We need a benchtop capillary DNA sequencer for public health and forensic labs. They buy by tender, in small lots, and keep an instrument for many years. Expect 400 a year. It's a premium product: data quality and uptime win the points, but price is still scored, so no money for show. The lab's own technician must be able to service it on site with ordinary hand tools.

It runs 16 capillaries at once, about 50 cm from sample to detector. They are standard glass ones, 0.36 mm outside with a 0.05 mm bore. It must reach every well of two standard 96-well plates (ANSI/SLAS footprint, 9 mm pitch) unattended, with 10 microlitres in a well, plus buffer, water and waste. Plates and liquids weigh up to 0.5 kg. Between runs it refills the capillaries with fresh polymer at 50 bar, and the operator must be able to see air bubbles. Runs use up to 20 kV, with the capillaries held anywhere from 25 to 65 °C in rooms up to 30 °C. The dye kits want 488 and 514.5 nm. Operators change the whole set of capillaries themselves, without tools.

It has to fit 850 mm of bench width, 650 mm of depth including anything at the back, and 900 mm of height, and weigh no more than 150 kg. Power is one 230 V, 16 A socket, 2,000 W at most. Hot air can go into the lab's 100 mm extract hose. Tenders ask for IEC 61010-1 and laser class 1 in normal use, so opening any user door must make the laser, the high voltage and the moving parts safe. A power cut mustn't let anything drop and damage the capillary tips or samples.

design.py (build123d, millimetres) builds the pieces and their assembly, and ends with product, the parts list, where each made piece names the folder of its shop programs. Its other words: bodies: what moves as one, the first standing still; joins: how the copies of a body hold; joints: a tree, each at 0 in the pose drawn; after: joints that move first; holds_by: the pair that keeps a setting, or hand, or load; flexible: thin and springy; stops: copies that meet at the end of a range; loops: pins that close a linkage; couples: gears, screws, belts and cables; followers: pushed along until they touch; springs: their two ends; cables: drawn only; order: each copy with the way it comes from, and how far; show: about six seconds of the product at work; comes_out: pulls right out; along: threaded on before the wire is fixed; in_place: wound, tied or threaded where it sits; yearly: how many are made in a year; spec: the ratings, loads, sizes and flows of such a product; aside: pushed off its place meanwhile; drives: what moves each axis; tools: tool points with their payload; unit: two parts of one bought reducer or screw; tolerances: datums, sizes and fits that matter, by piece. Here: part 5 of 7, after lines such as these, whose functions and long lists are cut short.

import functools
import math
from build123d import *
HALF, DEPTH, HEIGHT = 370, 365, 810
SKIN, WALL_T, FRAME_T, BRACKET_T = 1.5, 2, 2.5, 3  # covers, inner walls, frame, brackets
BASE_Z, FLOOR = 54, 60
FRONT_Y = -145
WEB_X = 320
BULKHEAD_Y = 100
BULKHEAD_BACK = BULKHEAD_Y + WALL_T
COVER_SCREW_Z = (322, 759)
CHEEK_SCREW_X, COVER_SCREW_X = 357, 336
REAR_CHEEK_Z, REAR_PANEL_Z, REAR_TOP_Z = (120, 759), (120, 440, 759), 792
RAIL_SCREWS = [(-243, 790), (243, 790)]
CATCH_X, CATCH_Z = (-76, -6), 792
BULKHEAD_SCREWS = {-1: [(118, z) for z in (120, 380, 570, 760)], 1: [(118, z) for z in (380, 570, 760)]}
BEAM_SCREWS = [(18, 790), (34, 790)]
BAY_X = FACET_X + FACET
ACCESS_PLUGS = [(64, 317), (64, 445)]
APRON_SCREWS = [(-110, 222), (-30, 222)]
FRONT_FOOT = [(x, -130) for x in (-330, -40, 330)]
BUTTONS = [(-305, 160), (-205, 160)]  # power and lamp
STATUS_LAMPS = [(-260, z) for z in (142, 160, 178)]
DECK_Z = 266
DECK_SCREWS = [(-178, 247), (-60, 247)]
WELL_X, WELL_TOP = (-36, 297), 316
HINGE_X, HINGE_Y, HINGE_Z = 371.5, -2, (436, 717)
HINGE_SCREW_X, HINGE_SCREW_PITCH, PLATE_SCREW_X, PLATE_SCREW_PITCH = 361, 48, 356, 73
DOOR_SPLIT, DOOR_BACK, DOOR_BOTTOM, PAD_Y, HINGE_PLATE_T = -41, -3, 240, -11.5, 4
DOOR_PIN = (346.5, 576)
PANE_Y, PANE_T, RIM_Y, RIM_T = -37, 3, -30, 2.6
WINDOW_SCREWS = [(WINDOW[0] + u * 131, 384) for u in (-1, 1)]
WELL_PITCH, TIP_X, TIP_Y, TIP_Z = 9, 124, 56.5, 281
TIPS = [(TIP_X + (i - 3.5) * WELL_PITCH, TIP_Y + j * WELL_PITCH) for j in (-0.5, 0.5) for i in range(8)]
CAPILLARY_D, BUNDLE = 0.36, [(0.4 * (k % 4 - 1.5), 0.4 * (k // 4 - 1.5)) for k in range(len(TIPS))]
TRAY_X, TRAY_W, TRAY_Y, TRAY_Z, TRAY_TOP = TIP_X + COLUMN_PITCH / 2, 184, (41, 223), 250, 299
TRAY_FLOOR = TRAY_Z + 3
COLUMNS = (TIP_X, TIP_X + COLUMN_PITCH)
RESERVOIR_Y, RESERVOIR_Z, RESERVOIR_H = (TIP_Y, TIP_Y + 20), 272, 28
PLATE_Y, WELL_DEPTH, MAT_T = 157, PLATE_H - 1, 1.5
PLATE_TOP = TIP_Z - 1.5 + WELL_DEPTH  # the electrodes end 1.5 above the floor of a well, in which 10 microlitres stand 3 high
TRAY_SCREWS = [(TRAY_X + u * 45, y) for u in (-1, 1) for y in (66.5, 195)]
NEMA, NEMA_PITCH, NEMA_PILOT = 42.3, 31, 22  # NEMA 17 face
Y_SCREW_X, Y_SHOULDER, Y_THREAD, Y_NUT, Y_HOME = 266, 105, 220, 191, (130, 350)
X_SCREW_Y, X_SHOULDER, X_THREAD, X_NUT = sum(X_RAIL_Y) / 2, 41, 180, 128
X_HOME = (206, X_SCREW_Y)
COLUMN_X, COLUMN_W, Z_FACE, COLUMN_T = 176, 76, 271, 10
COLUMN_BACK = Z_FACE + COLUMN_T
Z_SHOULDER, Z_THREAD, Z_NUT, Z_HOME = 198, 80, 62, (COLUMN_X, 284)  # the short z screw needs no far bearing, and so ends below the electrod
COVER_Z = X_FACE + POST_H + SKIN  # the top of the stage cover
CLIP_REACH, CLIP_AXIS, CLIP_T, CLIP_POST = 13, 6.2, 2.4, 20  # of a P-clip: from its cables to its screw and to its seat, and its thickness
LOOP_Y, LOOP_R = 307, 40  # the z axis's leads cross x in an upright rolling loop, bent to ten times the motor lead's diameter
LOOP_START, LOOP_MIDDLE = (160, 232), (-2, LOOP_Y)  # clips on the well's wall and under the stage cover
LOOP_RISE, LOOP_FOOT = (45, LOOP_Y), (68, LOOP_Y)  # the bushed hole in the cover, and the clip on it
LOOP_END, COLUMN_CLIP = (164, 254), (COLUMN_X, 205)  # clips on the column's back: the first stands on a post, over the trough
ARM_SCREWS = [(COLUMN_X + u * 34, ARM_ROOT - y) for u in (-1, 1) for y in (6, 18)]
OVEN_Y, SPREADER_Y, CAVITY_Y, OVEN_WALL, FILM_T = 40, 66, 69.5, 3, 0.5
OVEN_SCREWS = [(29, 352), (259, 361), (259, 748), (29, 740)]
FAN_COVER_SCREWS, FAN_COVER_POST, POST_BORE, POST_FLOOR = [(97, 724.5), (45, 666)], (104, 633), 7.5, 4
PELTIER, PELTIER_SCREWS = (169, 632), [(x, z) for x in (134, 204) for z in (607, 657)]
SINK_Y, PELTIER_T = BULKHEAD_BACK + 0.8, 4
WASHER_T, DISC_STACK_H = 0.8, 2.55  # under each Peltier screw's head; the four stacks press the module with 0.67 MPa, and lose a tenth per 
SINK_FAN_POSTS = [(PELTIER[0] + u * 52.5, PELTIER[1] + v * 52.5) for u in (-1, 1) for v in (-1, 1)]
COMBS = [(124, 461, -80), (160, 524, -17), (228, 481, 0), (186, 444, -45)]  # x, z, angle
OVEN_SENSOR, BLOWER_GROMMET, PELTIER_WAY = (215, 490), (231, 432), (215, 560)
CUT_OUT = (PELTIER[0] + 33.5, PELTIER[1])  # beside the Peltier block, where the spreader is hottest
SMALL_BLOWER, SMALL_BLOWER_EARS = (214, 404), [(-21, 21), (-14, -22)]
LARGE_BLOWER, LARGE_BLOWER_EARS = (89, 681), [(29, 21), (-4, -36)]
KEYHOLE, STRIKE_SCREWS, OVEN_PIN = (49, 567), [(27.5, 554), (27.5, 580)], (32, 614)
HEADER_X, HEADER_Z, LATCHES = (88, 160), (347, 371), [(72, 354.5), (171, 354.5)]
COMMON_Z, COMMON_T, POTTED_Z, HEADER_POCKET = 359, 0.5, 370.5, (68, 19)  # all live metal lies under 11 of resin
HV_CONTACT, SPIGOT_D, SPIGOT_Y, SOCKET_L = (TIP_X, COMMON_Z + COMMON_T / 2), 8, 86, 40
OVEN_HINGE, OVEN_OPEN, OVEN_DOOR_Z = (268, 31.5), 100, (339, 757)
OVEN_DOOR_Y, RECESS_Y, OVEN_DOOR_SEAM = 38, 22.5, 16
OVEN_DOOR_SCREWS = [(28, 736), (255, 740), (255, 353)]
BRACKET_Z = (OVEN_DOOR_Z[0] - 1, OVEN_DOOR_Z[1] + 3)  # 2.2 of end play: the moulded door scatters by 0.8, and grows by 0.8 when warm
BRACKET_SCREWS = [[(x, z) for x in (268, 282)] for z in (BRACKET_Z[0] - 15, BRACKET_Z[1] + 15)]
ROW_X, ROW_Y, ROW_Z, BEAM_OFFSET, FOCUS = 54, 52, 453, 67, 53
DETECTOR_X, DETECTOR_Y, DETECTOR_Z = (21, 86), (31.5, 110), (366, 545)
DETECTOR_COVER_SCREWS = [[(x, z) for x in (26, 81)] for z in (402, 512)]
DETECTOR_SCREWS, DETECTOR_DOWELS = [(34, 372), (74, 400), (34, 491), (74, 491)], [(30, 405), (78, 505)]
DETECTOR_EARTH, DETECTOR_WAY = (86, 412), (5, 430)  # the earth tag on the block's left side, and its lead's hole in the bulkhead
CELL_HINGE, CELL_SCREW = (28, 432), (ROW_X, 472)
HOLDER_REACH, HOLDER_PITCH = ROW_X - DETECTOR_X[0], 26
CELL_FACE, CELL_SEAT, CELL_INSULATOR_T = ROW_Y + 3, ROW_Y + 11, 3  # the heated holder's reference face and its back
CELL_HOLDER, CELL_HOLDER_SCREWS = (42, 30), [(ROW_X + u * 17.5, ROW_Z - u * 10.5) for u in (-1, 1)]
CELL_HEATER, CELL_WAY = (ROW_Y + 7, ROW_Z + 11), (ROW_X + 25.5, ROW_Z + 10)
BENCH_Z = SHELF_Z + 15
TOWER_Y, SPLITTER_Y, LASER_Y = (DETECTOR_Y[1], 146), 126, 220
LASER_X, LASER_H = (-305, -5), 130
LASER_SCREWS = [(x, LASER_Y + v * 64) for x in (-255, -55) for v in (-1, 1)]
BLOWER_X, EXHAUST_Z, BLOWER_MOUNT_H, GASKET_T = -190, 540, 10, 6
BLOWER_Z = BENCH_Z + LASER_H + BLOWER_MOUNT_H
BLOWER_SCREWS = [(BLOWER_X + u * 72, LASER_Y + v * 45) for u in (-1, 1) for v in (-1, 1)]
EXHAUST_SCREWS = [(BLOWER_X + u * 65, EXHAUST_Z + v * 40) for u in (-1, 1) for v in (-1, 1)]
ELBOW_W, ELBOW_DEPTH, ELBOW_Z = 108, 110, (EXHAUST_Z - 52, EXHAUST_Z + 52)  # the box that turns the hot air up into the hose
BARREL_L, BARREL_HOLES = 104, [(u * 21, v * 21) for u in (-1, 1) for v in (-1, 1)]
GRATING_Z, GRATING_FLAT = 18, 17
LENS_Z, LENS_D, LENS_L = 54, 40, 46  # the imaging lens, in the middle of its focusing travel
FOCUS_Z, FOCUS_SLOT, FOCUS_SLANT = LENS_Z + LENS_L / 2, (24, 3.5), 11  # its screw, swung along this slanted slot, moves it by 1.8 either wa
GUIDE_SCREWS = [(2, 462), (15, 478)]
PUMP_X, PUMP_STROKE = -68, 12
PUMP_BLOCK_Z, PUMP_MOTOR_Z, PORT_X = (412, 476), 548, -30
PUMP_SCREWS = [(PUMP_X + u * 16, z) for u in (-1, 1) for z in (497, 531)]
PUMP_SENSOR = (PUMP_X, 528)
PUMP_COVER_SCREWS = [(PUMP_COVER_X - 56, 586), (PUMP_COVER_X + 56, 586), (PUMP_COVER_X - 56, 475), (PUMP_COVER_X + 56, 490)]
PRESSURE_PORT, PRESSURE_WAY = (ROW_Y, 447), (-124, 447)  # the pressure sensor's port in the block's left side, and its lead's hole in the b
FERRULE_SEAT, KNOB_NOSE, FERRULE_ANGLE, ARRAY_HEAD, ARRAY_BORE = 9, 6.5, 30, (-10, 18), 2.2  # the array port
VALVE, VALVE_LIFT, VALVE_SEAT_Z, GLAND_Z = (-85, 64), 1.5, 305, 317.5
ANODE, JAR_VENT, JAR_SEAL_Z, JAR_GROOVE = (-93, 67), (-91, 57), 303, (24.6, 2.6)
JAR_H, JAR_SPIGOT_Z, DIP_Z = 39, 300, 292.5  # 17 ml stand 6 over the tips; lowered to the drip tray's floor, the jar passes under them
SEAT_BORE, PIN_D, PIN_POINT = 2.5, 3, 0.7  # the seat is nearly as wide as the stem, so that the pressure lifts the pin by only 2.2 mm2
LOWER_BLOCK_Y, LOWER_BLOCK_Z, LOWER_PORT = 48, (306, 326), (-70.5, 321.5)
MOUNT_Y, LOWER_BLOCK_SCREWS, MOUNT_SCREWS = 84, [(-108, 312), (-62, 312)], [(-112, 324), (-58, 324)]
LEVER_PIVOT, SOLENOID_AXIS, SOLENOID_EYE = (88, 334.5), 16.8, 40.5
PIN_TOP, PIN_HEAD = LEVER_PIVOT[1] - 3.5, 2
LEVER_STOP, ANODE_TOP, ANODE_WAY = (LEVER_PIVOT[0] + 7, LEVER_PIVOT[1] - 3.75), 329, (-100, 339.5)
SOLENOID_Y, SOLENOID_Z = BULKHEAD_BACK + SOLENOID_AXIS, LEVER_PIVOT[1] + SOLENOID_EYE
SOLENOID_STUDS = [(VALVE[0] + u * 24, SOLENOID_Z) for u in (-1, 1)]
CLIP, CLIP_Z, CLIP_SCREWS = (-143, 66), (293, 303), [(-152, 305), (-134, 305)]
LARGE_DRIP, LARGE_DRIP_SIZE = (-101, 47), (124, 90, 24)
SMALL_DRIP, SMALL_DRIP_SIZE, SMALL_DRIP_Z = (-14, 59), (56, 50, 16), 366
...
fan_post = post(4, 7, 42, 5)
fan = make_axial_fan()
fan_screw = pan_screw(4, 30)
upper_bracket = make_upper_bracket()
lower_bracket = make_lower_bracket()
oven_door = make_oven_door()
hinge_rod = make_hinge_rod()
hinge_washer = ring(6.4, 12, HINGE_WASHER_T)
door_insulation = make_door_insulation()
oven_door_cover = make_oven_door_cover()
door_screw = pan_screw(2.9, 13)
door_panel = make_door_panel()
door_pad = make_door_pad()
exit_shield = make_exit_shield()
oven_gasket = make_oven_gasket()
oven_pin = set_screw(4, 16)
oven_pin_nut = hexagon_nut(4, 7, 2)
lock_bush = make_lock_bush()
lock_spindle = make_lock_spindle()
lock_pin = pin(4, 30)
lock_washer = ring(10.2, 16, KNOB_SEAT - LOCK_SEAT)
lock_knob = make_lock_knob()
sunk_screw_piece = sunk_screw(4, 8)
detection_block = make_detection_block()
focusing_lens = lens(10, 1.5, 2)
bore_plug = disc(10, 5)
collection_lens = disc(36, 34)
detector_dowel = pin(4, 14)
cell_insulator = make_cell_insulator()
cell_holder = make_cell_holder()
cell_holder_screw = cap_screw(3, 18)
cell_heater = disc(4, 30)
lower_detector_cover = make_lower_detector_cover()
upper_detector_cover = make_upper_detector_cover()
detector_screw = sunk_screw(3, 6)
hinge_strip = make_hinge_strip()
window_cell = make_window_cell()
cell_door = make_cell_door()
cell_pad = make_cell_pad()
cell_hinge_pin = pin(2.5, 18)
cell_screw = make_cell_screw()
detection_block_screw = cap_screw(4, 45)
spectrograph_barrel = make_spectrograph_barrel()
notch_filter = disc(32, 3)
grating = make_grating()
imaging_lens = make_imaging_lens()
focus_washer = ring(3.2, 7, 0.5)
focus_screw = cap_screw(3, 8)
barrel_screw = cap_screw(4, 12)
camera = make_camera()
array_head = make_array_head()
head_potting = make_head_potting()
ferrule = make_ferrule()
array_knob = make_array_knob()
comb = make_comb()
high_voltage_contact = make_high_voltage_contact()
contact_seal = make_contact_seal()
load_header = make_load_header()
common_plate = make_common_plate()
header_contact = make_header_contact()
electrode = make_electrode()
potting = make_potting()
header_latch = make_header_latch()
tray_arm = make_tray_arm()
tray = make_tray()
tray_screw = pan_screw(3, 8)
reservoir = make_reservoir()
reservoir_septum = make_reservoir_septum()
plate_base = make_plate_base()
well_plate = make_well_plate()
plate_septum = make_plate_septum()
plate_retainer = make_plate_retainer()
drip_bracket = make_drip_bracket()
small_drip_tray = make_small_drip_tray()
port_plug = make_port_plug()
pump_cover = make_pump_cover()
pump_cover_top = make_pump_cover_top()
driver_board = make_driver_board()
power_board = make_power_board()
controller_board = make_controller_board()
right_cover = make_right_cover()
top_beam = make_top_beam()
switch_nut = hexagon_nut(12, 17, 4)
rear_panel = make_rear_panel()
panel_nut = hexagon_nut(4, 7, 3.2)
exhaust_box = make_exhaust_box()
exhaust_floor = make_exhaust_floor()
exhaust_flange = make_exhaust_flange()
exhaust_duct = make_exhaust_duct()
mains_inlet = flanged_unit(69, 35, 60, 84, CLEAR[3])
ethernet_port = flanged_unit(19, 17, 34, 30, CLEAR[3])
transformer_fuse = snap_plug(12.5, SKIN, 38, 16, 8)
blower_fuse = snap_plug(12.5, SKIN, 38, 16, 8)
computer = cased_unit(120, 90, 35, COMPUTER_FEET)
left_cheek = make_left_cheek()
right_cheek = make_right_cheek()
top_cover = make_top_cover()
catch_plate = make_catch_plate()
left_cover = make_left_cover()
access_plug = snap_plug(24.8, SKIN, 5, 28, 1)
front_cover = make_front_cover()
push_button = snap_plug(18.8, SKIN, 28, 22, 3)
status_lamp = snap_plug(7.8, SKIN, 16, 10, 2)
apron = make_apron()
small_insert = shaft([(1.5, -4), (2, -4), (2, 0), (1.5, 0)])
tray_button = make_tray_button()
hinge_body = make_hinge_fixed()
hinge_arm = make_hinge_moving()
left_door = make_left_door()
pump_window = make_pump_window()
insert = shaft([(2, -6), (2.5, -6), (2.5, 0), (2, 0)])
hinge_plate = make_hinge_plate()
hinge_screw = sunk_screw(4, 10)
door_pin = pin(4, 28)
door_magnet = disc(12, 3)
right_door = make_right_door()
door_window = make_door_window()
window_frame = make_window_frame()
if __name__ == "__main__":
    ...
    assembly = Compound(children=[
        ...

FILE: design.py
        *[place * arm_screw for place in facing("+z", BENCH_Z + 6, LASER_SCREWS)],  # Arm screw
        *[place * blower_mount for place in facing("+z", BENCH_Z + LASER_H, BLOWER_SCREWS)],  # Blower mount
        Pos(BLOWER_X, LASER_Y, BENCH_Z + LASER_H) * duct_gasket,  # Duct gasket-1
        Location() * laser_blower,  # Laser blower-1
        *[place * frame_screw for place in facing("+z", BLOWER_Z + 3, BLOWER_SCREWS)],  # Frame screw
        Location() * bulkhead,  # Bulkhead-1
        *[place * clinch_nut_piece for place in facing("+x", -(WEB_X - WALL_T), BULKHEAD_SCREWS[-1]) + facing("-x", WEB_X - WALL_T, BULKHEAD_SCREWS[1])],  # Clinch nut
        *[place * clinch_nut_piece for place in facing("+y", BULKHEAD_BACK, OVEN_SCREWS + BRACKET_SCREWS[0] + BRACKET_SCREWS[1]) + facing("-y", BULKHEAD_Y, SINK_FAN_POSTS)],  # Clinch nut
        *[place * small_clinch_nut for place in facing("+y", BULKHEAD_BACK, PUMP_COVER_SCREWS + DECK_SCREWS + DRIP_SCREWS)],  # Small clinch nut
        *[place * clinch_stud for place in facing("+y", BULKHEAD_Y, SOLENOID_STUDS)],  # Clinch stud
        *[place * loom_grommet for place in facing("+y", BULKHEAD_BACK, LOOM_WAYS)],  # Loom grommet
        *[place * board_standoff for place in facing("-y", BULKHEAD_BACK, [p for z in BOARD_Z.values() for p in moved(BOARD_HOLES, BOARD_X, z)])],  # Board standoff
        *[place * cable_grommet for place in facing("+y", BULKHEAD_BACK, CABLE_WAYS) + facing("+z", COVER_Z, [LOOP_RISE])],  # Cable grommet
        *[place * wire_saddle for place in facing("+y", BULKHEAD_BACK, SADDLES)],  # Wire saddle
        *[place * wire_grommet for place in facing("+y", BULKHEAD_BACK, WIRE_WAYS)],  # Wire grommet
        Location() * pump_block,  # Pump block-1
        Pos(PUMP_X, ROW_Y, MAIN_SEAL_Z) * Rot(180, 0, 0) * piston_seal,  # Piston seal-1
        Pos(PUMP_X, ROW_Y, MAIN_SEAL_Z) * trap_ring,  # Trap ring-1
        Pos(PUMP_X, ROW_Y, MAIN_SEAL_Z + TRAP_GROOVES[1]) * trap_seal,  # Trap seal-1
        Pos(PUMP_X, ROW_Y, TRAP_TOP) * Rot(180, 0, 0) * piston_seal,  # Piston seal-2
        *[place * check_valve for place in facing("-z", PUMP_BLOCK_Z[0], [(PUMP_X, ROW_Y)])],  # Check valve
        *[place * luer_plug for place in facing("-y", ROW_Y - 20, [(PUMP_X, 447), (PUMP_X, TRAP_Z)]) + facing("-x", -90, [(ROW_Y, TRAP_Z)])],  # Luer plug
        *[place * pressure_sensor for place in facing("-x", -90, [PRESSURE_PORT])],  # Pressure sensor
        LINK_UPPER * upper_tube_fitting,  # Upper tube fitting-1
        Location() * pump_frame,  # Pump frame-1
        *[place * pump_block_screw for place in facing("+z", PUMP_SHELF_Z, PUMP_BLOCK_SCREWS)],  # Pump block screw
        Pos(PUMP_X, ROW_Y, CARRIER_Z[0]) * piston_carrier,  # Piston carrier-1
        Pos(PUMP_X, ROW_Y, CARRIER_Z[0] - 40) * piston,  # Piston-1
        Pos(PUMP_X, ROW_Y + 6, 517) * Rot(-90, 0, 0) * guide_pin,  # Guide pin-1
        Pos(PUMP_X, ROW_Y, CARRIER_Z[1]) * pump_nut,  # Pump nut-1
        *[place * nut_screw_thread_lock for place in facing("+z", CARRIER_Z[1] + 3.5, [(PUMP_X - 8, ROW_Y), (PUMP_X + 8, ROW_Y)])],  # Nut screw, thread lock
        Pos(PUMP_X, ROW_Y, PUMP_MOTOR_Z) * Rot(180, 0, 0) * pump_motor,  # Pump motor-1
        Pos(PUMP_X, ROW_Y, PUMP_MOTOR_Z - 36) * pump_lead_screw,  # Pump lead screw-1
        *[place * pump_motor_screw_thread_lock for place in facing("+z", PUMP_MOTOR_Z + 34, PUMP_HOLES)],  # Pump motor screw, thread lock
        *[place * pump_sensor_thread_lock for place in facing("+y", ROW_Y + 11.6, [PUMP_SENSOR])],  # Pump sensor, thread lock
        *[place * wall_screw_thread_lock for place in facing("+y", BULKHEAD_BACK, PUMP_SCREWS)],  # Wall screw, thread lock
        Location() * valve_mount,  # Valve mount-1
        Location() * lower_block,  # Lower block-1
        *[place * block_washer for place in facing("-y", LOWER_BLOCK_Y, LOWER_BLOCK_SCREWS)],  # Block washer
        *[place * lower_block_screw for place in facing("-y", LOWER_BLOCK_Y - 0.8, LOWER_BLOCK_SCREWS)],  # Lower block screw
        Pos(*VALVE, GLAND_Z - 1.05) * valve_seal,  # Valve seal-1
        Pos(*VALVE, GLAND_Z) * seal_washer,  # Seal washer-1
        Pos(*VALVE, GLAND_Z + 0.8) * valve_gland,  # Valve gland-1
        Pos(*VALVE, GLAND_Z + 0.8) * valve_spring,  # Valve spring-1
        Pos(*VALVE, VALVE_SEAT_Z - PIN_POINT + VALVE_LIFT) * valve_pin,  # Valve pin-1
        Location() * valve_lever,  # Valve lever-1
        Pos(*VALVE, PIN_TOP + 6) * valve_adjuster,  # Valve adjuster, thread lock-1
        Pos(VALVE[0] - 10, *LEVER_PIVOT) * Rot(0, 90, 0) * lever_pivot,  # Lever pivot-1

        Pos(VALVE[0] - 10, *LEVER_STOP) * Rot(0, 90, 0) * lever_stop,  # Lever stop-1
        LINK_LOWER * lower_tube_fitting,  # Lower tube fitting-1
        Pos(*ANODE, JAR_SPIGOT_Z) * anode,  # Anode-1
        Pos(*VALVE, DIP_Z) * dip_tube,  # Dip tube-1
        Pos(*VALVE, JAR_SEAL_Z) * jar_seal,  # Jar seal-1
        Pos(*VALVE, LOWER_BLOCK_Z[0] - 0.2 - JAR_H) * anode_jar,  # Anode jar-1
        Location() * pump_deck,  # Pump deck-1
        Pos(*LARGE_DRIP, DECK_Z + SKIN) * large_drip_tray,  # Large drip tray-1
        *[place * small_screw for place in facing("-y", BULKHEAD_Y - SKIN, DECK_SCREWS)],  # Small screw
        Location() * bottle_clip,  # Bottle clip-1
        Location() * guide_holder,  # Guide holder-1
        Location() * array_guide,  # Array guide-1
        *[place * guide_screw for place in facing("+y", BULKHEAD_BACK, GUIDE_SCREWS)],  # Guide screw
        *[place * mount_screw for place in facing("+y", BULKHEAD_BACK, MOUNT_SCREWS + CLIP_SCREWS)],  # Mount screw
        Pos(VALVE[0], BULKHEAD_BACK, SOLENOID_Z) * valve_solenoid,  # Valve solenoid-1
        Pos(VALVE[0], BULKHEAD_BACK, SOLENOID_Z) * solenoid_plunger,  # Solenoid plunger-1
        *[place * solenoid_nut for place in facing("+y", BULKHEAD_BACK + 2, SOLENOID_STUDS)],  # Solenoid nut
        Pos(VALVE[0] + 6, SOLENOID_Y, LEVER_PIVOT[1]) * Rot(0, 90, 0) * Rot(0, 0, 90) * plunger_pin,  # Plunger pin-1
        Location() * oven_body,  # Oven body-1
        Pos(OVEN_PIN[0], OVEN_Y + 0.5, OVEN_PIN[1]) * Rot(-90, 0, 0) * door_switch,  # Door switch-1
        Pos(OVEN_PIN[0], OVEN_Y + 0.5, OVEN_PIN[1]) * Rot(-90, 0, 0) * Pos(0, 0, 0.5) * switch_plunger,  # Switch plunger-1
        Location() * heat_spreader,  # Heat spreader-1
        Location() * spreader_film,  # Spreader film-1
        *[place * peltier_block for place in facing("+y", CAVITY_Y, [PELTIER])],  # Peltier block
        *[place * thermal_cut_out for place in facing("+y", CAVITY_Y, [CUT_OUT])],  # Thermal cut-out
        Location() * oven_insulation,  # Oven insulation-1
        *[place * oven_thermistor for place in facing("-y", SPREADER_Y, [OVEN_SENSOR])],  # Oven thermistor
        *[place * blower_grommet for place in facing("-y", SPREADER_Y, [BLOWER_GROMMET])],  # Blower grommet
        *[place * small_blower for place in facing("-y", SPREADER_Y, [SMALL_BLOWER])],  # Small blower
        *[place * large_blower for place in facing("-y", SPREADER_Y, [LARGE_BLOWER])],  # Large blower
        *[place * blower_screw for place in facing("-y", SPREADER_Y - 16.5, SPREADER_THREADS[:4])],  # Blower screw
        *[place * fan_cover_post for place in facing("-y", SPREADER_Y, [FAN_COVER_POST])],  # Fan cover post
        *[place * post_screw for place in facing("-y", SPREADER_Y - POST_FLOOR, [FAN_COVER_POST])],  # Post screw
        Location() * exit_plate,  # Exit plate-1
        facing("-y", SPREADER_Y, [(155, 404)])[0] * Rot(0, 0, -32) * air_guide,  # Air guide-1
        *[place * guide_buffer for place in facing("-y", SPREADER_Y, [(196, 373.8)])],  # Guide buffer
        Location() * strike_plate,  # Strike plate-1
        *[place * small_sunk_screw for place in facing("-y", OVEN_Y - 2, STRIKE_SCREWS)],  # Small sunk screw
        *[place * panel_screw for place in facing("-y", BULKHEAD_Y - OVEN_WALL, OVEN_SCREWS)],  # Panel screw
        *[place * peltier_module for place in facing("+y", SINK_Y - PELTIER_T, [PELTIER])],  # Peltier module
        Pos(PELTIER[0], SINK_Y, PELTIER[1]) * heat_sink,  # Heat sink-1
        *[place * peltier_washer for place in facing("-y", SPREADER_Y + FILM_T, PELTIER_SCREWS)],  # Peltier washer
        *[place * peltier_spring for place in facing("-y", SPREADER_Y + FILM_T - WASHER_T, PELTIER_SCREWS)],  # Peltier spring
        *[place * peltier_screw for place in facing("-y", SPREADER_Y + FILM_T - WASHER_T - DISC_STACK_H, PELTIER_SCREWS)],  # Peltier screw
        Location() * fan_cover,  # Fan cover-1
        *[place * small_sunk_screw for place in facing("-y", OVEN_Y, FAN_COVER_SCREWS)],  # Small sunk screw
        *[place * fan_post for place in facing("+y", BULKHEAD_BACK, SINK_FAN_POSTS)],  # Fan post
        *[place * fan for place in facing("+y", BULKHEAD_BACK + 42, [PELTIER])],  # Fan
        *[place * fan_screw for place in facing("+y", BULKHEAD_BACK + 67, SINK_FAN_POSTS)],  # Fan screw
        Location() * upper_bracket,  # Upper bracket-1
        Location() * lower_bracket,  # Lower bracket-1
        *[place * frame_screw for place in facing("-y", BULKHEAD_Y - BRACKET_T, BRACKET_SCREWS[0] + BRACKET_SCREWS[1])],  # Frame screw
        OVEN_SWING * oven_door,  # Oven door-1
        Pos(*OVEN_HINGE, BRACKET_Z[0]) * hinge_rod,  # Hinge rod-1
        *[Pos(*OVEN_HINGE, z) * hinge_washer for z in (BRACKET_Z[0], OVEN_DOOR_Z[1])],  # Hinge washer
        OVEN_SWING * door_insulation,  # Door insulation-1
        OVEN_SWING * oven_door_cover,  # Oven door cover-1
        *[OVEN_SWING * p * door_screw for p in facing("+y", OVEN_DOOR_Y - 6, OVEN_DOOR_SCREWS)],  # Door screw
        OVEN_SWING * door_panel,  # Door panel-1
        OVEN_SWING * door_pad,  # Door pad-1
        OVEN_SWING * exit_shield,  # Exit shield-1
        OVEN_SWING * oven_gasket,  # Oven gasket-1
        OVEN_SWING * Pos(OVEN_PIN[0], OVEN_DOOR_Y + 6, OVEN_PIN[1]) * Rot(-90, 0, 0) * oven_pin,  # Oven pin-1
        OVEN_SWING * Pos(OVEN_PIN[0], OVEN_DOOR_Y, OVEN_PIN[1]) * Rot(-90, 0, 0) * oven_pin_nut,  # Oven pin nut-1
        LOCK * lock_bush,  # Lock bush-1
        LOCK * lock_spindle,  # Lock spindle-1
        LOCK * Pos(-15, 0, LOCK_PIN_Z) * Rot(0, 90, 0) * lock_pin,  # Lock pin-1
        LOCK * Pos(0, 0, -KNOB_SEAT) * lock_washer,  # Lock washer-1
        LOCK * Pos(0, 0, -KNOB_SEAT) * Rot(180, 0, 0) * lock_knob,  # Lock knob-1
        LOCK * Pos(0, -10.2, -KNOB_SEAT - 5) * Rot(90, 0, 0) * set_screw_thread_lock,  # Set screw, thread lock-7
        *[place * sunk_screw_piece for place in facing("+z", BRACKET_Z[1] + BRACKET_T, [OVEN_HINGE]) + facing("-z", BRACKET_Z[0] - BRACKET_T, [OVEN_HINGE])],  # Sunk screw
        *[place * frame_screw for place in facing("-x", -(WEB_X + FRAME_T), BULKHEAD_SCREWS[-1]) + facing("+x", WEB_X + FRAME_T, BULKHEAD_SCREWS[1])],  # Frame screw
        Location() * detection_block,  # Detection block-1
        *[place * focusing_lens for place in [Pos(ROW_X, ROW_Y, ROW_Z + FOCUS), Pos(ROW_X, ROW_Y, ROW_Z - FOCUS) * Rot(180, 0, 0)]],  # Focusing lens
        *[Pos(ROW_X, ROW_Y, z) * bore_plug for z in (DETECTOR_Z[0], DETECTOR_Z[1] - 5)],  # Bore plug
        HOLDERS[0] * mirror_holder,  # Mirror holder-2
        HOLDERS[0] * Pos(-1, 0, -HOLDER_REACH) * Rot(0, 90, 0) * mirror_piece,  # Mirror-3
        *[HOLDERS[0] * Rot(0, 0, -45) * Pos(u * HOLDER_PITCH / 2, 0, 2.5) * holder_screw for u in (-1, 1)],  # Holder screw
        HOLDERS[1] * mirror_holder,  # Mirror holder-3
        HOLDERS[1] * Pos(-1, 0, -HOLDER_REACH) * Rot(0, 90, 0) * mirror_piece,  # Mirror-4
        *[HOLDERS[1] * Rot(0, 0, 45) * Pos(u * HOLDER_PITCH / 2, 0, 2.5) * holder_screw for u in (-1, 1)],  # Holder screw
        *[place * collection_lens for place in facing("+y", DETECTOR_Y[1] - 36, [(ROW_X, ROW_Z)])],  # Collection lens
        *[place * detector_dowel for place in facing("+y", DETECTOR_Y[1] - 7, DETECTOR_DOWELS)],  # Detector dowel
        Location() * cell_insulator,  # Cell insulator-1
        Location() * cell_holder,  # Cell holder-1
        *[place * cell_holder_screw for place in facing("-y", ROW_Y + 1, CELL_HOLDER_SCREWS)],  # Cell holder screw
        *[place * cell_heater for place in facing("-x", ROW_X + CELL_HOLDER[0] / 2, [CELL_HEATER])],  # Cell heater
        Location() * lower_detector_cover,  # Lower detector cover-1
        Location() * upper_detector_cover,  # Upper detector cover-1
        *[place * detector_screw for place in facing("-y", DETECTOR_Y[0] - SKIN, DETECTOR_COVER_SCREWS[0] + DETECTOR_COVER_SCREWS[1])],  # Detector screw
        Location() * hinge_strip,  # Hinge strip-1
        *[place * window_cell for place in facing("-y", CELL_FACE, [(ROW_X, ROW_Z)])],  # Window cell
        Location() * cell_door,  # Cell door-1
        *[place * cell_pad for place in facing("+y", PAD_SEAT, CELL_PADS)],  # Cell pad
        *[place * cell_hinge_pin for place in facing("+x", DETECTOR_X[0], [CELL_HINGE]) + facing("-x", DETECTOR_X[1], [CELL_HINGE])],  # Cell hinge pin
        *[place * cell_screw for place in facing("-y", DETECTOR_Y[0] - 6.5, [CELL_SCREW])],  # Cell screw
        *[place * detection_block_screw for place in facing("+y", TOWER_Y[1], DETECTOR_SCREWS)],  # Detection block screw
        BARREL * spectrograph_barrel,  # Spectrograph barrel-1
        BARREL * Pos(0, 0, 6) * notch_filter,  # Notch filter-1
        BARREL * Pos(0, 0, GRATING_Z) * grating,  # Grating-1
        BARREL * Pos(0, 0, LENS_Z) * imaging_lens,  # Imaging lens-1
        BARREL * Pos(0, -24, FOCUS_Z) * Rot(90, 0, 0) * focus_washer,  # Focus washer-1
        BARREL * Pos(0, -24.5, FOCUS_Z) * Rot(90, 0, 0) * focus_screw,  # Focus screw-1
        *[place * barrel_screw for place in facing("+y", TOWER_Y[1] + 6, moved(BARREL_HOLES, ROW_X, ROW_Z))],  # Barrel screw
        BARREL * Pos(0, 0, BARREL_L) * camera,  # Camera-1
        *[BARREL * Pos(u * 30, 0, BARREL_L - 6) * Rot(0, u * 90, 0) * set_screw_thread_lock for u in (-1, 1)],  # Set screw, thread lock
        BARREL * Pos(0, -GRATING_FLAT - 6, GRATING_Z + 12) * Rot(90, 0, 0) * set_screw_thread_lock,  # Set screw, thread lock-10
        ARRAY_PORT * array_head,  # Array head-1
        ARRAY_PORT * head_potting,  # Head potting-1
        ARRAY_PORT * ferrule,  # Ferrule-1
        ARRAY_PORT * array_knob,  # Array knob-1
        *[facing("-y", SPREADER_Y, [(x, z)])[0] * Rot(0, 0, angle) * comb for x, z, angle in COMBS],  # Comb
        *[place * high_voltage_contact for place in facing("+y", CAVITY_Y, [HV_CONTACT])],  # High voltage contact
        *[place * contact_seal for place in facing("+y", CAVITY_Y, [HV_CONTACT])],  # Contact seal
        Location() * load_header,  # Load header-1
        Pos(TIP_X, TIP_Y, COMMON_Z) * common_plate,  # Common plate-1
        *[place * header_contact for place in facing("+y", SPIGOT_Y, [HV_CONTACT])],  # Header contact
        *[place * electrode for place in facing("+z", TIP_Z, TIPS)],  # Electrode
        Location() * potting,  # Potting-1
        *[place * header_latch for place in facing("-y", OVEN_Y - 6, LATCHES)],  # Header latch
        Location() * tray_arm,  # Tray arm-1
        Location() * tray,  # Tray-1
        *[place * tray_screw for place in facing("+z", TRAY_FLOOR, TRAY_SCREWS)],  # Tray screw
        *[Pos(x, RESERVOIR_Y[0], RESERVOIR_Z) * reservoir for x in COLUMNS],  # Reservoir
        *[Pos(x, RESERVOIR_Y[0], RESERVOIR_Z + RESERVOIR_H) * reservoir_septum for x in COLUMNS],  # Reservoir septum
        *[Pos(x, RESERVOIR_Y[1], RESERVOIR_Z) * reservoir for x in COLUMNS],  # Reservoir
        *[Pos(x, RESERVOIR_Y[1], RESERVOIR_Z + RESERVOIR_H) * reservoir_septum for x in COLUMNS],  # Reservoir septum
        *[Pos(x, PLATE_Y, 0) * plate_base for x in COLUMNS],  # Plate base
        *[Pos(x, PLATE_Y, PLATE_TOP) * well_plate for x in COLUMNS],  # Well plate
        *[Pos(x, PLATE_Y, PLATE_TOP) * plate_septum for x in COLUMNS],  # Plate septum
        Pos(COLUMNS[0], PLATE_Y, 0) * plate_retainer,  # Plate retainer-1
        Pos(COLUMNS[1], PLATE_Y, 0) * plate_retainer,  # Plate retainer-2
        *[place * arm_screw for place in facing("+z", TRAY_Z, ARM_SCREWS)],  # Arm screw
        Location() * drip_bracket,  # Drip bracket-1
        *[place * post_screw for place in facing("-y", BULKHEAD_Y - BRACKET_T, DRIP_SCREWS)],  # Post screw
        Pos(*SMALL_DRIP, SMALL_DRIP_Z) * small_drip_tray,  # Small drip tray-1
        Pos(SMALL_DRIP[0] + 10, SMALL_DRIP[1] - 6, SMALL_DRIP_Z - 9.5) * port_plug,  # Port plug-1
        Location() * pump_cover,  # Pump cover-1
        Location() * pump_cover_top,  # Pump cover top-1
        *[place * small_screw for place in facing("-y", BULKHEAD_Y - SKIN, PUMP_COVER_SCREWS)],  # Small screw
        *[place * driver_board for place in facing("-y", BOARD_Y, [(BOARD_X, BOARD_Z["driver"])])],  # Driver board
        *[place * power_board for place in facing("-y", BOARD_Y, [(BOARD_X, BOARD_Z["power"])])],  # Power board
        *[place * controller_board for place in facing("-y", BOARD_Y, [(BOARD_X, BOARD_Z["controller"])])],  # Controller board
        *[place * small_screw for place in facing("-y", BOARD_Y - BOARD_T, [p for z in BOARD_Z.values() for p in moved(BOARD_HOLES, BOARD_X, z)])],  # Small screw
        Location() * right_cover,  # Right cover-1
        Location() * top_beam,  # Top beam-1
        *[place * clinch_nut_piece for place in facing("+x", -(WEB_X - FRAME_T), BEAM_SCREWS) + facing("-x", WEB_X - FRAME_T, BEAM_SCREWS) + facing("+y", SKIN + FRAME_T, RAIL_SCREWS + [(x, CATCH_Z) for x in CATCH_X])],  # Clinch nut
        *[place * frame_screw for place in facing("-x", -(WEB_X + FRAME_T), BEAM_SCREWS) + facing("+x", WEB_X + FRAME_T, BEAM_SCREWS)],  # Frame screw
        Pos(-DOOR_PIN[0], SKIN, DOOR_PIN[1]) * Rot(-90, 0, 0) * door_switch,  # Door switch-2
        Pos(-DOOR_PIN[0], SKIN, DOOR_PIN[1]) * Rot(-90, 0, 0) * Pos(0, 0, 0.5) * switch_plunger,  # Switch plunger-2
        Pos(-DOOR_PIN[0], SKIN, DOOR_PIN[1]) * Rot(-90, 0, 0) * Pos(0, 0, FRAME_T) * switch_nut,  # Switch nut-1
        Pos(DOOR_PIN[0], SKIN, DOOR_PIN[1]) * Rot(-90, 0, 0) * door_switch,  # Door switch-3
        Pos(DOOR_PIN[0], SKIN, DOOR_PIN[1]) * Rot(-90, 0, 0) * Pos(0, 0, 0.5) * switch_plunger,  # Switch plunger-3
        Pos(DOOR_PIN[0], SKIN, DOOR_PIN[1]) * Rot(-90, 0, 0) * Pos(0, 0, FRAME_T) * switch_nut,  # Switch nut-2
        Location() * rear_panel,  # Rear panel-1
        *[place * small_clinch_nut for place in facing("-y", DEPTH - SKIN, EXHAUST_SCREWS + INLET_SCREWS + ETHERNET_SCREWS)],  # Small clinch nut
        *[place * clinch_stud for place in facing("-y", DEPTH, [PANEL_EARTH] + moved(COMPUTER_FEET, *COMPUTER))],  # Clinch stud
        PANEL_TAG * ON_TAG * panel_nut,  # Panel nut-1
        Location() * exhaust_box,  # Exhaust box-1
        Location() * exhaust_floor,  # Exhaust floor-1
        Location() * exhaust_flange,  # Exhaust flange-1
        Pos(BLOWER_X, DEPTH + ELBOW_DEPTH / 2, ELBOW_Z[1]) * exhaust_duct,  # Exhaust duct-1
        *[place * small_screw for place in facing("+y", DEPTH + SKIN, EXHAUST_SCREWS)],  # Small screw
        *[place * mains_inlet for place in facing("+y", DEPTH, [INLET])],  # Mains inlet
        *[place * ethernet_port for place in facing("+y", DEPTH, [ETHERNET])],  # Ethernet port
        *[place * post_screw for place in facing("+y", DEPTH + 3, INLET_SCREWS + ETHERNET_SCREWS)],  # Post screw
        *[place * fan for place in facing("-y", DEPTH - SKIN, [REAR_FAN])],  # Fan
        *[place * fan_screw for place in facing("+y", DEPTH, REAR_FAN_SCREWS)],  # Fan screw
        *[place * panel_nut for place in facing("-y", DEPTH - SKIN - 25, REAR_FAN_SCREWS)],  # Panel nut
        *[place * transformer_fuse for place in facing("+y", DEPTH, FUSES[:1])],  # Transformer fuse
        *[place * blower_fuse for place in facing("+y", DEPTH, FUSES[1:])],  # Blower fuse
        *[place * computer for place in facing("-y", DEPTH - SKIN, [COMPUTER])],  # Computer
        *[place * panel_nut for place in facing("-y", DEPTH - SKIN - 3, moved(COMPUTER_FEET, *COMPUTER))],  # Panel nut
        *[place * panel_screw for place in facing("+y", DEPTH, [(u * COVER_SCREW_X, z) for u in (-1, 1) for z in REAR_PANEL_Z])],  # Panel screw
        Location() * left_cheek,  # Left cheek-1
        Location() * right_cheek,  # Right cheek-1
        *[place * panel_screw for place in facing("+y", DEPTH, [(u * CHEEK_SCREW_X, z) for u in (-1, 1) for z in REAR_CHEEK_Z])],  # Panel screw
        Location() * top_cover,  # Top cover-1
        *[place * panel_screw for place in facing("+y", DEPTH, [(u * COVER_SCREW_X, z) for u in (-1, 1) for z in [REAR_TOP_Z]])],  # Panel screw
        *[place * catch_plate for place in facing("-y", 0, [(x, CATCH_Z) for x in CATCH_X])],  # Catch plate
        Location() * left_cover,  # Left cover-1
        *[place * access_plug for place in facing("+x", BAY_X, ACCESS_PLUGS)],  # Access plug
        *[place * sunk_screw_piece for place in facing("-y", 0, RAIL_SCREWS + [(u * CHEEK_SCREW_X, z) for u in (-1, 1) for z in COVER_SCREW_Z] + [(u * COVER_SCREW_X, z) for u in (-1, 1) for z in COVER_SCREW_Z]) + facing("-y", -2, [(x, CATCH_Z) for x in CATCH_X])],  # Sunk screw
        Location() * front_cover,  # Front cover-1
        *[place * push_button for place in facing("-y", FRONT_Y, BUTTONS)],  # Push button
        *[place * status_lamp for place in facing("-y", FRONT_Y, STATUS_LAMPS)],  # Status lamp
        *[place * frame_screw for place in facing("+z", FLOOR + SKIN, FRONT_FOOT)],  # Frame screw
        Location() * apron,  # Apron-1
        *[place * small_insert for place in facing("-x", -(HALF - SKIN - 0.15), APRON_SCREWS) + facing("+x", HALF - SKIN - 0.15, APRON_SCREWS)],  # Small insert
        TRAY_KEY * tray_button,  # Tray button-1
        *[place * small_screw for place in facing("-x", -HALF, APRON_SCREWS) + facing("+x", HALF, APRON_SCREWS)],  # Small screw
        *[place * hinge_body for place in HINGES[-1]],  # Hinge body
        *[LEFT_DOOR * p * hinge_arm for p in HINGES[-1]],  # Hinge arm
        *[place * sunk_screw_piece for place in facing("-y", HINGE_Y + 0.5, hinge_holes(-1, HINGE_SCREW_X, HINGE_SCREW_PITCH))],  # Sunk screw
        LEFT_DOOR * left_door,  # Left door-1
        LEFT_DOOR * pump_window,  # Pump window-1
        *[LEFT_DOOR * p * insert for p in facing("+y", PAD_Y, hinge_holes(-1, PLATE_SCREW_X, PLATE_SCREW_PITCH))],  # Insert
        *[LEFT_DOOR * p * hinge_plate for p in HINGES[-1]],  # Hinge plate
        *[LEFT_DOOR * p * hinge_screw for p in facing("+y", PAD_Y + HINGE_PLATE_T, hinge_holes(-1, PLATE_SCREW_X, PLATE_SCREW_PITCH))],  # Hinge screw
        LEFT_DOOR * Pos(-DOOR_PIN[0], -23.5, DOOR_PIN[1]) * Rot(-90, 0, 0) * door_pin,  # Door pin-1
        *[LEFT_DOOR * p * door_magnet for p in facing("+y", DOOR_BACK - 2, [(CATCH_X[0], CATCH_Z)])],  # Door magnet
        *[LEFT_DOOR * p * hinge_screw for p in facing("+y", HINGE_Y - 0.5, hinge_holes(-1, HINGE_SCREW_X, HINGE_SCREW_PITCH))],  # Hinge screw
        *[place * hinge_body for place in HINGES[1]],  # Hinge body
        *[RIGHT_DOOR * p * hinge_arm for p in HINGES[1]],  # Hinge arm
        *[place * sunk_screw_piece for place in facing("-y", HINGE_Y + 0.5, hinge_holes(1, HINGE_SCREW_X, HINGE_SCREW_PITCH))],  # Sunk screw
        RIGHT_DOOR * right_door,  # Right door-1
        *[RIGHT_DOOR * p * insert for p in facing("+y", PAD_Y, hinge_holes(1, PLATE_SCREW_X, PLATE_SCREW_PITCH))],  # Insert
        *[RIGHT_DOOR * p * hinge_plate for p in HINGES[1]],  # Hinge plate
        *[RIGHT_DOOR * p * hinge_screw for p in facing("+y", PAD_Y + HINGE_PLATE_T, hinge_holes(1, PLATE_SCREW_X, PLATE_SCREW_PITCH))],  # Hinge screw
        RIGHT_DOOR * Pos(DOOR_PIN[0], -23.5, DOOR_PIN[1]) * Rot(-90, 0, 0) * door_pin,  # Door pin-2
        *[RIGHT_DOOR * p * door_magnet for p in facing("+y", DOOR_BACK - 2, [(CATCH_X[1], CATCH_Z)])],  # Door magnet
        RIGHT_DOOR * door_window,  # Door window-1
        RIGHT_DOOR * window_frame,  # Window frame-1
        *[RIGHT_DOOR * p * door_screw for p in facing("+y", PANE_Y + PANE_T + WALL_T, WINDOW_SCREWS)],  # Window screw
        *[RIGHT_DOOR * p * hinge_screw for p in facing("+y", HINGE_Y - 0.5, hinge_holes(1, HINGE_SCREW_X, HINGE_SCREW_PITCH))],  # Hinge screw
    ])


def each(name, first, last):
    return [f"{name}-{k}" for k in range(first, last + 1)]


def threads(d, places, start, end, pitch=None, male=False, axis="z"):
    return [{"male": male, "d": d, "pitch": pitch or PITCH[d], "from": point(axis, start, *p), "to": point(axis, end, *p)} for p in places]


# ================================================================ cables
def lead(d, colour, *corners):
    """A cable along straight runs with rounded corners; a corner that names a body moves with it."""
    bodies = [c[3] if len(c) > 3 else "frame" for c in corners]
    spots = [Vector(*c[:3]) for c in corners]
    runs = [b - a for a, b in zip(spots, spots[1:])]
    through = [(bodies[0], spots[0], runs[0])]
    for k in range(1, len(runs)):
        room = [runs[j].length * (0.9 if j in (0, len(runs) - 1) else 0.48) for j in (k - 1, k)]
        reach = min(max(4 * d, 8), *room)
        through += [(bodies[k], spots[k] - runs[k - 1].normalized() * reach, runs[k - 1]), (bodies[k], spots[k] + runs[k].normalized() * reach, runs[k])]
    through.append((bodies[-1], spots[-1], runs[-1]))
    return {"d": d, "finish": f"{colour} plastic", "through": [[body, [round(c, 2) for c in at], [round(c, 3) for c in way.normalized()]] for body, at, way in through]}

def pair(d, colours, *corners):
    """Two leads side by side, each from a pin of its own to a terminal of its own."""
    leads = []
    for side, colour in zip((1, -1), colours):
        shifted = [[c + side * d * share for c, share in zip(corner, (0.8, 0.45, 0.6))] for corner in corners]
        for end, before in ((0, 1), (-1, -2)):
            along = max(range(3), key=lambda axis: abs(corners[end][axis] - corners[before][axis]))
            shifted[end][along] = corners[end][along]
        leads.append(lead(d, colour, *shifted))
    return leads


def capillary(k):
    x, y = TIPS[k]
    across_comb, in_row = (k % 8 - 3.5) * COMB_PITCH, 7.5 - 2 * (k % 8) - k // 8

    def in_comb(comb, side):
        angle = math.radians(comb[2])
        cos, sin = side * math.cos(angle), side * math.sin(angle)
        return [comb[0] + across_comb * cos, y, comb[1] + across_comb * sin], [-sin, 0, cos]

    lean, bend, potted = math.radians(62 - 5 * (k % 8)), 16, POTTED_Z  # they leave the header along the cavity's slanted wall
    way = [([x, y, TIP_Z - 0.5], WAY["+z"]), ([x, y, potted], WAY["+z"]), ([x + bend * (1 - math.cos(lean)), y, potted + bend * math.sin(lean)], [math.sin(lean), 0, math.cos(lean)]),
           in_comb(COMBS[3], 1), in_comb(COMBS[2], 1), ([231 + across_comb * 0.9, y, 513 + across_comb * 0.3], [-0.2, 0, 1]),
           ([197, y, 544 + across_comb], WAY["-x"]), in_comb(COMBS[1], -1), ([147 - across_comb * 0.8, y, 480 + across_comb * 0.5], [-0.35, 0, -1]), in_comb(COMBS[0], -1),
           ([96, ROW_Y, ROW_Z - 0.363 * in_row], WAY["-x"]), ([30, ROW_Y, ROW_Z - 0.363 * in_row], WAY["-x"]),
           *[([PORT_X + end, ROW_Y + BUNDLE[k][0], ROW_Z + BUNDLE[k][1]], WAY["-x"]) for end in ARRAY_HEAD[::-1]]]
    return {"d": CAPILLARY_D, "finish": "#a9743c plastic", "through": [["frame", at, heading] for at, heading in way]}


def socket(board, name, out=62, aside=0):
    """From a socket's pads, or from one that lies aside, to a corner in front of the board."""
    upper, lower = SOCKETS[board]
    x, z = BOARD_X + {**upper, **lower}[name] + aside, BOARD_Z[board] + (SOCKET_ROW if name in upper else -SOCKET_ROW)
    return [(x, BOARD_Y - BOARD_T, z), (x, out, z)]


def behind(board, name, lane, level=None, aside=0):
    """From a socket through the nearest window of the bulkhead to a lane behind it, and along that to a level."""
    pad, (x, y, z) = socket(board, name, aside=aside)
    window = BOARD_Z[board] + math.copysign({"driver": 88, "power": 78, "controller": 96 if z > BOARD_Z[board] else 76}[board], z - BOARD_Z[board])
    return [pad, (x, y, z), (x, y, window), (x, lane, window)] + [(x, lane, level)] * bool(level)


def to_panel(pin, x, y, z):
    """A button's or lamp's two leads: one from its own pin of the panel socket, one from the common first pin."""
    leads = []
    for side, colour, number in ((1, "white", pin), (-1, "black", 1)):
        start, level = BOARD_X + PANEL_SOCKET[0], BOARD_Z["controller"] + PANEL_SOCKET[1] + 2.5 * (number - 4)
        lane, under = 46 - 3 * pin + 0.75 * side, max(z, 226 - 4 * pin) + 0.75 * side
        leads.append(lead(1.2, colour, (start, BOARD_Y - BOARD_T, level), (start, lane, level), (start, lane, under), (start, -20, under), (x + 1.5 * side, -90, z), (x + 1.5 * side, y, z)))
    return leads


Y_BODY, X_BODY, RED_BLACK, COMPUTER_Y = "y carriage", "x carriage", ("red", "black"), DEPTH - SKIN - 35
CAPILLARIES = [capillary(k) for k in range(len(TIPS))] + [
    # the tube from pump to valve, of natural ETFE, so that bubbles show
    {**lead(3.2, "white", tuple((LINK_UPPER * Pos(0, 0, 7)).position), tuple((LINK_UPPER * Pos(0, 0, 19)).position), tuple((LINK_LOWER * Pos(0, 0, 17)).position), tuple((LINK_LOWER * Pos(0, 0, 9)).position)), "finish": "clear"},
]
MAINS = [
    lead(7, "black", (-275, 305, 272), (-275, 220, 272), (-275, 150, 235), (-275, -20, 235), (-275, -20, 110)),
    lead(3.2, "brown", (-235, 305, 272), (-235, 290, 272), (FUSES[0][0], 290, FUSES[0][1]), (FUSES[0][0], DEPTH - 38, FUSES[0][1])),
    lead(3.2, "brown", (FUSES[0][0] + 6, 340, FUSES[0][1]), (-200, 340, 230), (-200, 240, 230), (-121, 205, 230), (-121, 205, 135)),
    lead(3.2, "blue", (-243, 305, 272), (-243, 255, 272), (-109, 205, 272), (-109, 205, 135)),
    lead(7, "black", (-115, 165, 135), (-115, 165, 230), (-215, 165, 230), (-215, 165, 185)),
    lead(7, "black", (-215, 215, 185), (-215, 215, 245), (-215, 280, 245), (-215, 280, 210)),
    lead(2.5, "brown", (-265, 305, 283), (-265, 290, 283), (FUSES[1][0], 290, FUSES[1][1]), (FUSES[1][0], DEPTH - 38, FUSES[1][1])),
    lead(2.5, "brown", (FUSES[1][0] - 6, 340, FUSES[1][1]), (-297, 340, 230), (-297, 268, 295), (-133, 268, 295), (-133, 331, 295), (-133, 331, 495), (-109, 315, BLOWER_Z + 75), (-109, 270, BLOWER_Z + 75)),
    lead(2.5, "blue", (-225, 305, 283), (-225, 275, 283), (-128, 275, 290), (-128, 331, 290), (-128, 331, 490), (-103, 315, BLOWER_Z + 75), (-103, 270, BLOWER_Z + 75)),
    lead(3.5, "#9bb52e", (-255, 305, 262), (-255, 245, 262), (-165, 185, 250), (-165, 185, 100), (EARTH_STUD[0], 160, 62), (EARTH_STUD[0], EARTH_STUD[1] + 4.5, 62)),
    lead(2.5, "#9bb52e", (EARTH_STUD[0], EARTH_STUD[1] - 4.5, 61.5), (EARTH_STUD[0], 108, 66), (-142, 135, 140), (-142, 135, 300), (-139, 331, 300), (-139, 331, BLOWER_Z + 75), (-139, 310, BLOWER_Z + 75)),
    lead(2.5, "#9bb52e", (EARTH_STUD[0] - 4.5, EARTH_STUD[1], 62), (-165, EARTH_STUD[1], 62), (-165, 108, 100), (-165, 108, 722), (115, 108, 722), (115, SINK_TAG.position.Y, 693.5), (SINK_TAG.position.X - 4.5, SINK_TAG.position.Y, 693.5)),
    lead(2.5, "#9bb52e", (-225, 305, 262), (-225, 290, 262), (PANEL_EARTH[0], 290, 240), (PANEL_EARTH[0], DEPTH - 3, 240), (PANEL_EARTH[0], DEPTH - 3, PANEL_EARTH[1] - 4.5)),
    lead(2.5, "#9bb52e", (EARTH_STUD[0] + 4.5, EARTH_STUD[1], 62), (-126, EARTH_STUD[1], 62), (-126, 108, 100), (-126, 108, DETECTOR_WAY[1]), (DETECTOR_WAY[0], 116, DETECTOR_WAY[1]), (DETECTOR_WAY[0], DETECTOR_EARTH[0], DETECTOR_WAY[1]), (DETECTOR_X[0] - 2, DETECTOR_EARTH[0], DETECTOR_WAY[1]), (DETECTOR_X[0] - 2, DETECTOR_EARTH[0], DETECTOR_EARTH[1] + 4.5)),
    lead(12, "black", (-170, 331, 210), (-170, 331, 400), (-170, 277, 400)),
]


def into_loop(board, name, lane, out, up):
    """From a socket through the clip where the stages' loop starts; out and up place it in the bundle."""
    x, (y, z) = WELL_X[0] - WALL_T - CLIP_AXIS - out, LOOP_START
    return [*behind(board, name, lane, z + up), (x, lane, z + up), (x, y + 25, z + up)]


def out_of_loop(back, up, end):
    """Through the clip on the y carriage, and on to that x."""
    y, z = LOOP_MIDDLE[1] + back, COVER_Z - SKIN - CLIP_AXIS + up
    return [(-62, y, z, Y_BODY), (end, y, z, Y_BODY)]


def to_column(d, colour, start, back, end):
    """From its start up through the stage cover, along the trough and round the rolling loop to the clip on the column's post, and on to its end.

    The loop is 235 long from clip to clip; its bend keeps its radius, and rolls half as far as the x carriage moves.
    """
    y, (x, high), low, rise = LOOP_Y + back, LOOP_END, COVER_Z + CLIP_AXIS, LOOP_RISE[0]
    lower = lead(d, colour, *start, (rise - 4, y, start[-1][2], Y_BODY), (rise + 4, y, low, Y_BODY), (LOOP_FOOT[0] + 7, y, low, Y_BODY))
    upper = lead(d, colour, (x + 11, y, high, X_BODY), *[(*corner, X_BODY) for corner in end])
    bend = [X_BODY, [x + 11 + LOOP_R, y, round((low + high) / 2)], WAY["+z"]]
    return {**lower, "through": [*lower["through"], bend, *upper["through"]]}


def to_cell(side):
    """Down behind the tower, and through it and the block to the heated holder."""
    x, z = CELL_WAY[0] + 0.8 * side, CELL_WAY[1] - side
    return [(x, 165 + 2 * side, 568), (x, 165 + 2 * side, z), (x, CELL_SEAT, z), (x, CELL_HEATER[0] - side, CELL_HEATER[1]), (ROW_X + CELL_HOLDER[0] / 2, CELL_HEATER[0] - side, CELL_HEATER[1])]


MOTOR_LEAD_Y = COLUMN_BACK + CLIP_AXIS
STAGE_LEADS = [
    lead(4, "black", *behind("driver", "y motor", 118, 200), (-65, 118, 200), (-65, 118, 66), (0, 112, 66), (0, 15, 66), (225, 15, 66), (225, 6, 148), (Y_SCREW_X, 6, 148), (Y_SCREW_X, 6, 131)),
    lead(4, "black", *into_loop("driver", "x motor", 130, 2.1, 1.3), *out_of_loop(2.1, 1.3, 22), (22, X_SCREW_Y, 156, Y_BODY), (-10, X_SCREW_Y, 149.5, Y_BODY), (-54, X_SCREW_Y, 149.5, Y_BODY)),
    to_column(4, "black", [*into_loop("driver", "z motor", 124, -2.1, 1.3), *out_of_loop(-2.1, 1.3, 0)[:1]], -1.5,
              [(140, LOOP_Y - 1.5, LOOP_END[1]), (140, MOTOR_LEAD_Y, COLUMN_CLIP[1]), (220, MOTOR_LEAD_Y, COLUMN_CLIP[1]), (220, MOTOR_LEAD_Y, 150), (220, 190, 140), (COLUMN_X, 185, 99), (COLUMN_X, 210, 99)]),
    lead(4, "black", *behind("driver", "pump motor", 122, 305), (-150, 122, 305), (-150, 122, 568), (PUMP_X, 122, 568), (PUMP_X, ROW_Y + NEMA / 2, 568)),
    lead(2.5, "grey", *behind("controller", "homes", 112, 208), (-72, 112, 208), (-72, 112, 75), (20, 112, 75), (20, 90, 75), (Y_HOME[0], 90, 75), (Y_HOME[0], Y_HOME[1] - 20, 75)),
    lead(2.5, "grey", *into_loop("controller", "homes", 120, -1.4, -2.4), *out_of_loop(-1.4, -2.4, 15), (15, 272, 120, Y_BODY), (15, 268, 87, Y_BODY), (168, 268, 87, Y_BODY), (168, 278, 76, Y_BODY), (168, X_SCREW_Y, 76, Y_BODY), (168, X_SCREW_Y, 97, Y_BODY), (X_HOME[0] - 20, X_SCREW_Y, 97, Y_BODY)),
    to_column(2.5, "grey", [*into_loop("controller", "homes", 116, 1.4, -2.4), *out_of_loop(1.4, -2.4, 0)[:1]], 2,
              [(148, LOOP_Y + 2, LOOP_END[1]), (148, 292, 272), (COLUMN_X, 292, 272), (COLUMN_X, 292, 250), (COLUMN_X, 263, 250), (COLUMN_X, 263, Z_HOME[1] - 20)]),
    lead(3, "grey", *behind("controller", "encoder", 114, 740), (PUMP_X, 114, 740), (PUMP_X, 114, 573), (PUMP_X, 86, 573), (PUMP_X, 82, 587), (PUMP_X, ROW_Y + 15, 587)),
    lead(2.5, "grey", *behind("controller", "pressure", 140, PRESSURE_WAY[1]), (PRESSURE_WAY[0], 140, PRESSURE_WAY[1]), (PRESSURE_WAY[0], *PRESSURE_PORT), (-110, *PRESSURE_PORT)),
    lead(2.5, "grey", *behind("controller", "pump sensor", 118, 746), (PUMP_X + 9, 118, 746), (PUMP_X + 9, 118, 555), point("y", 118, *PUMP_SENSOR), point("y", 98.5, *PUMP_SENSOR)),
]
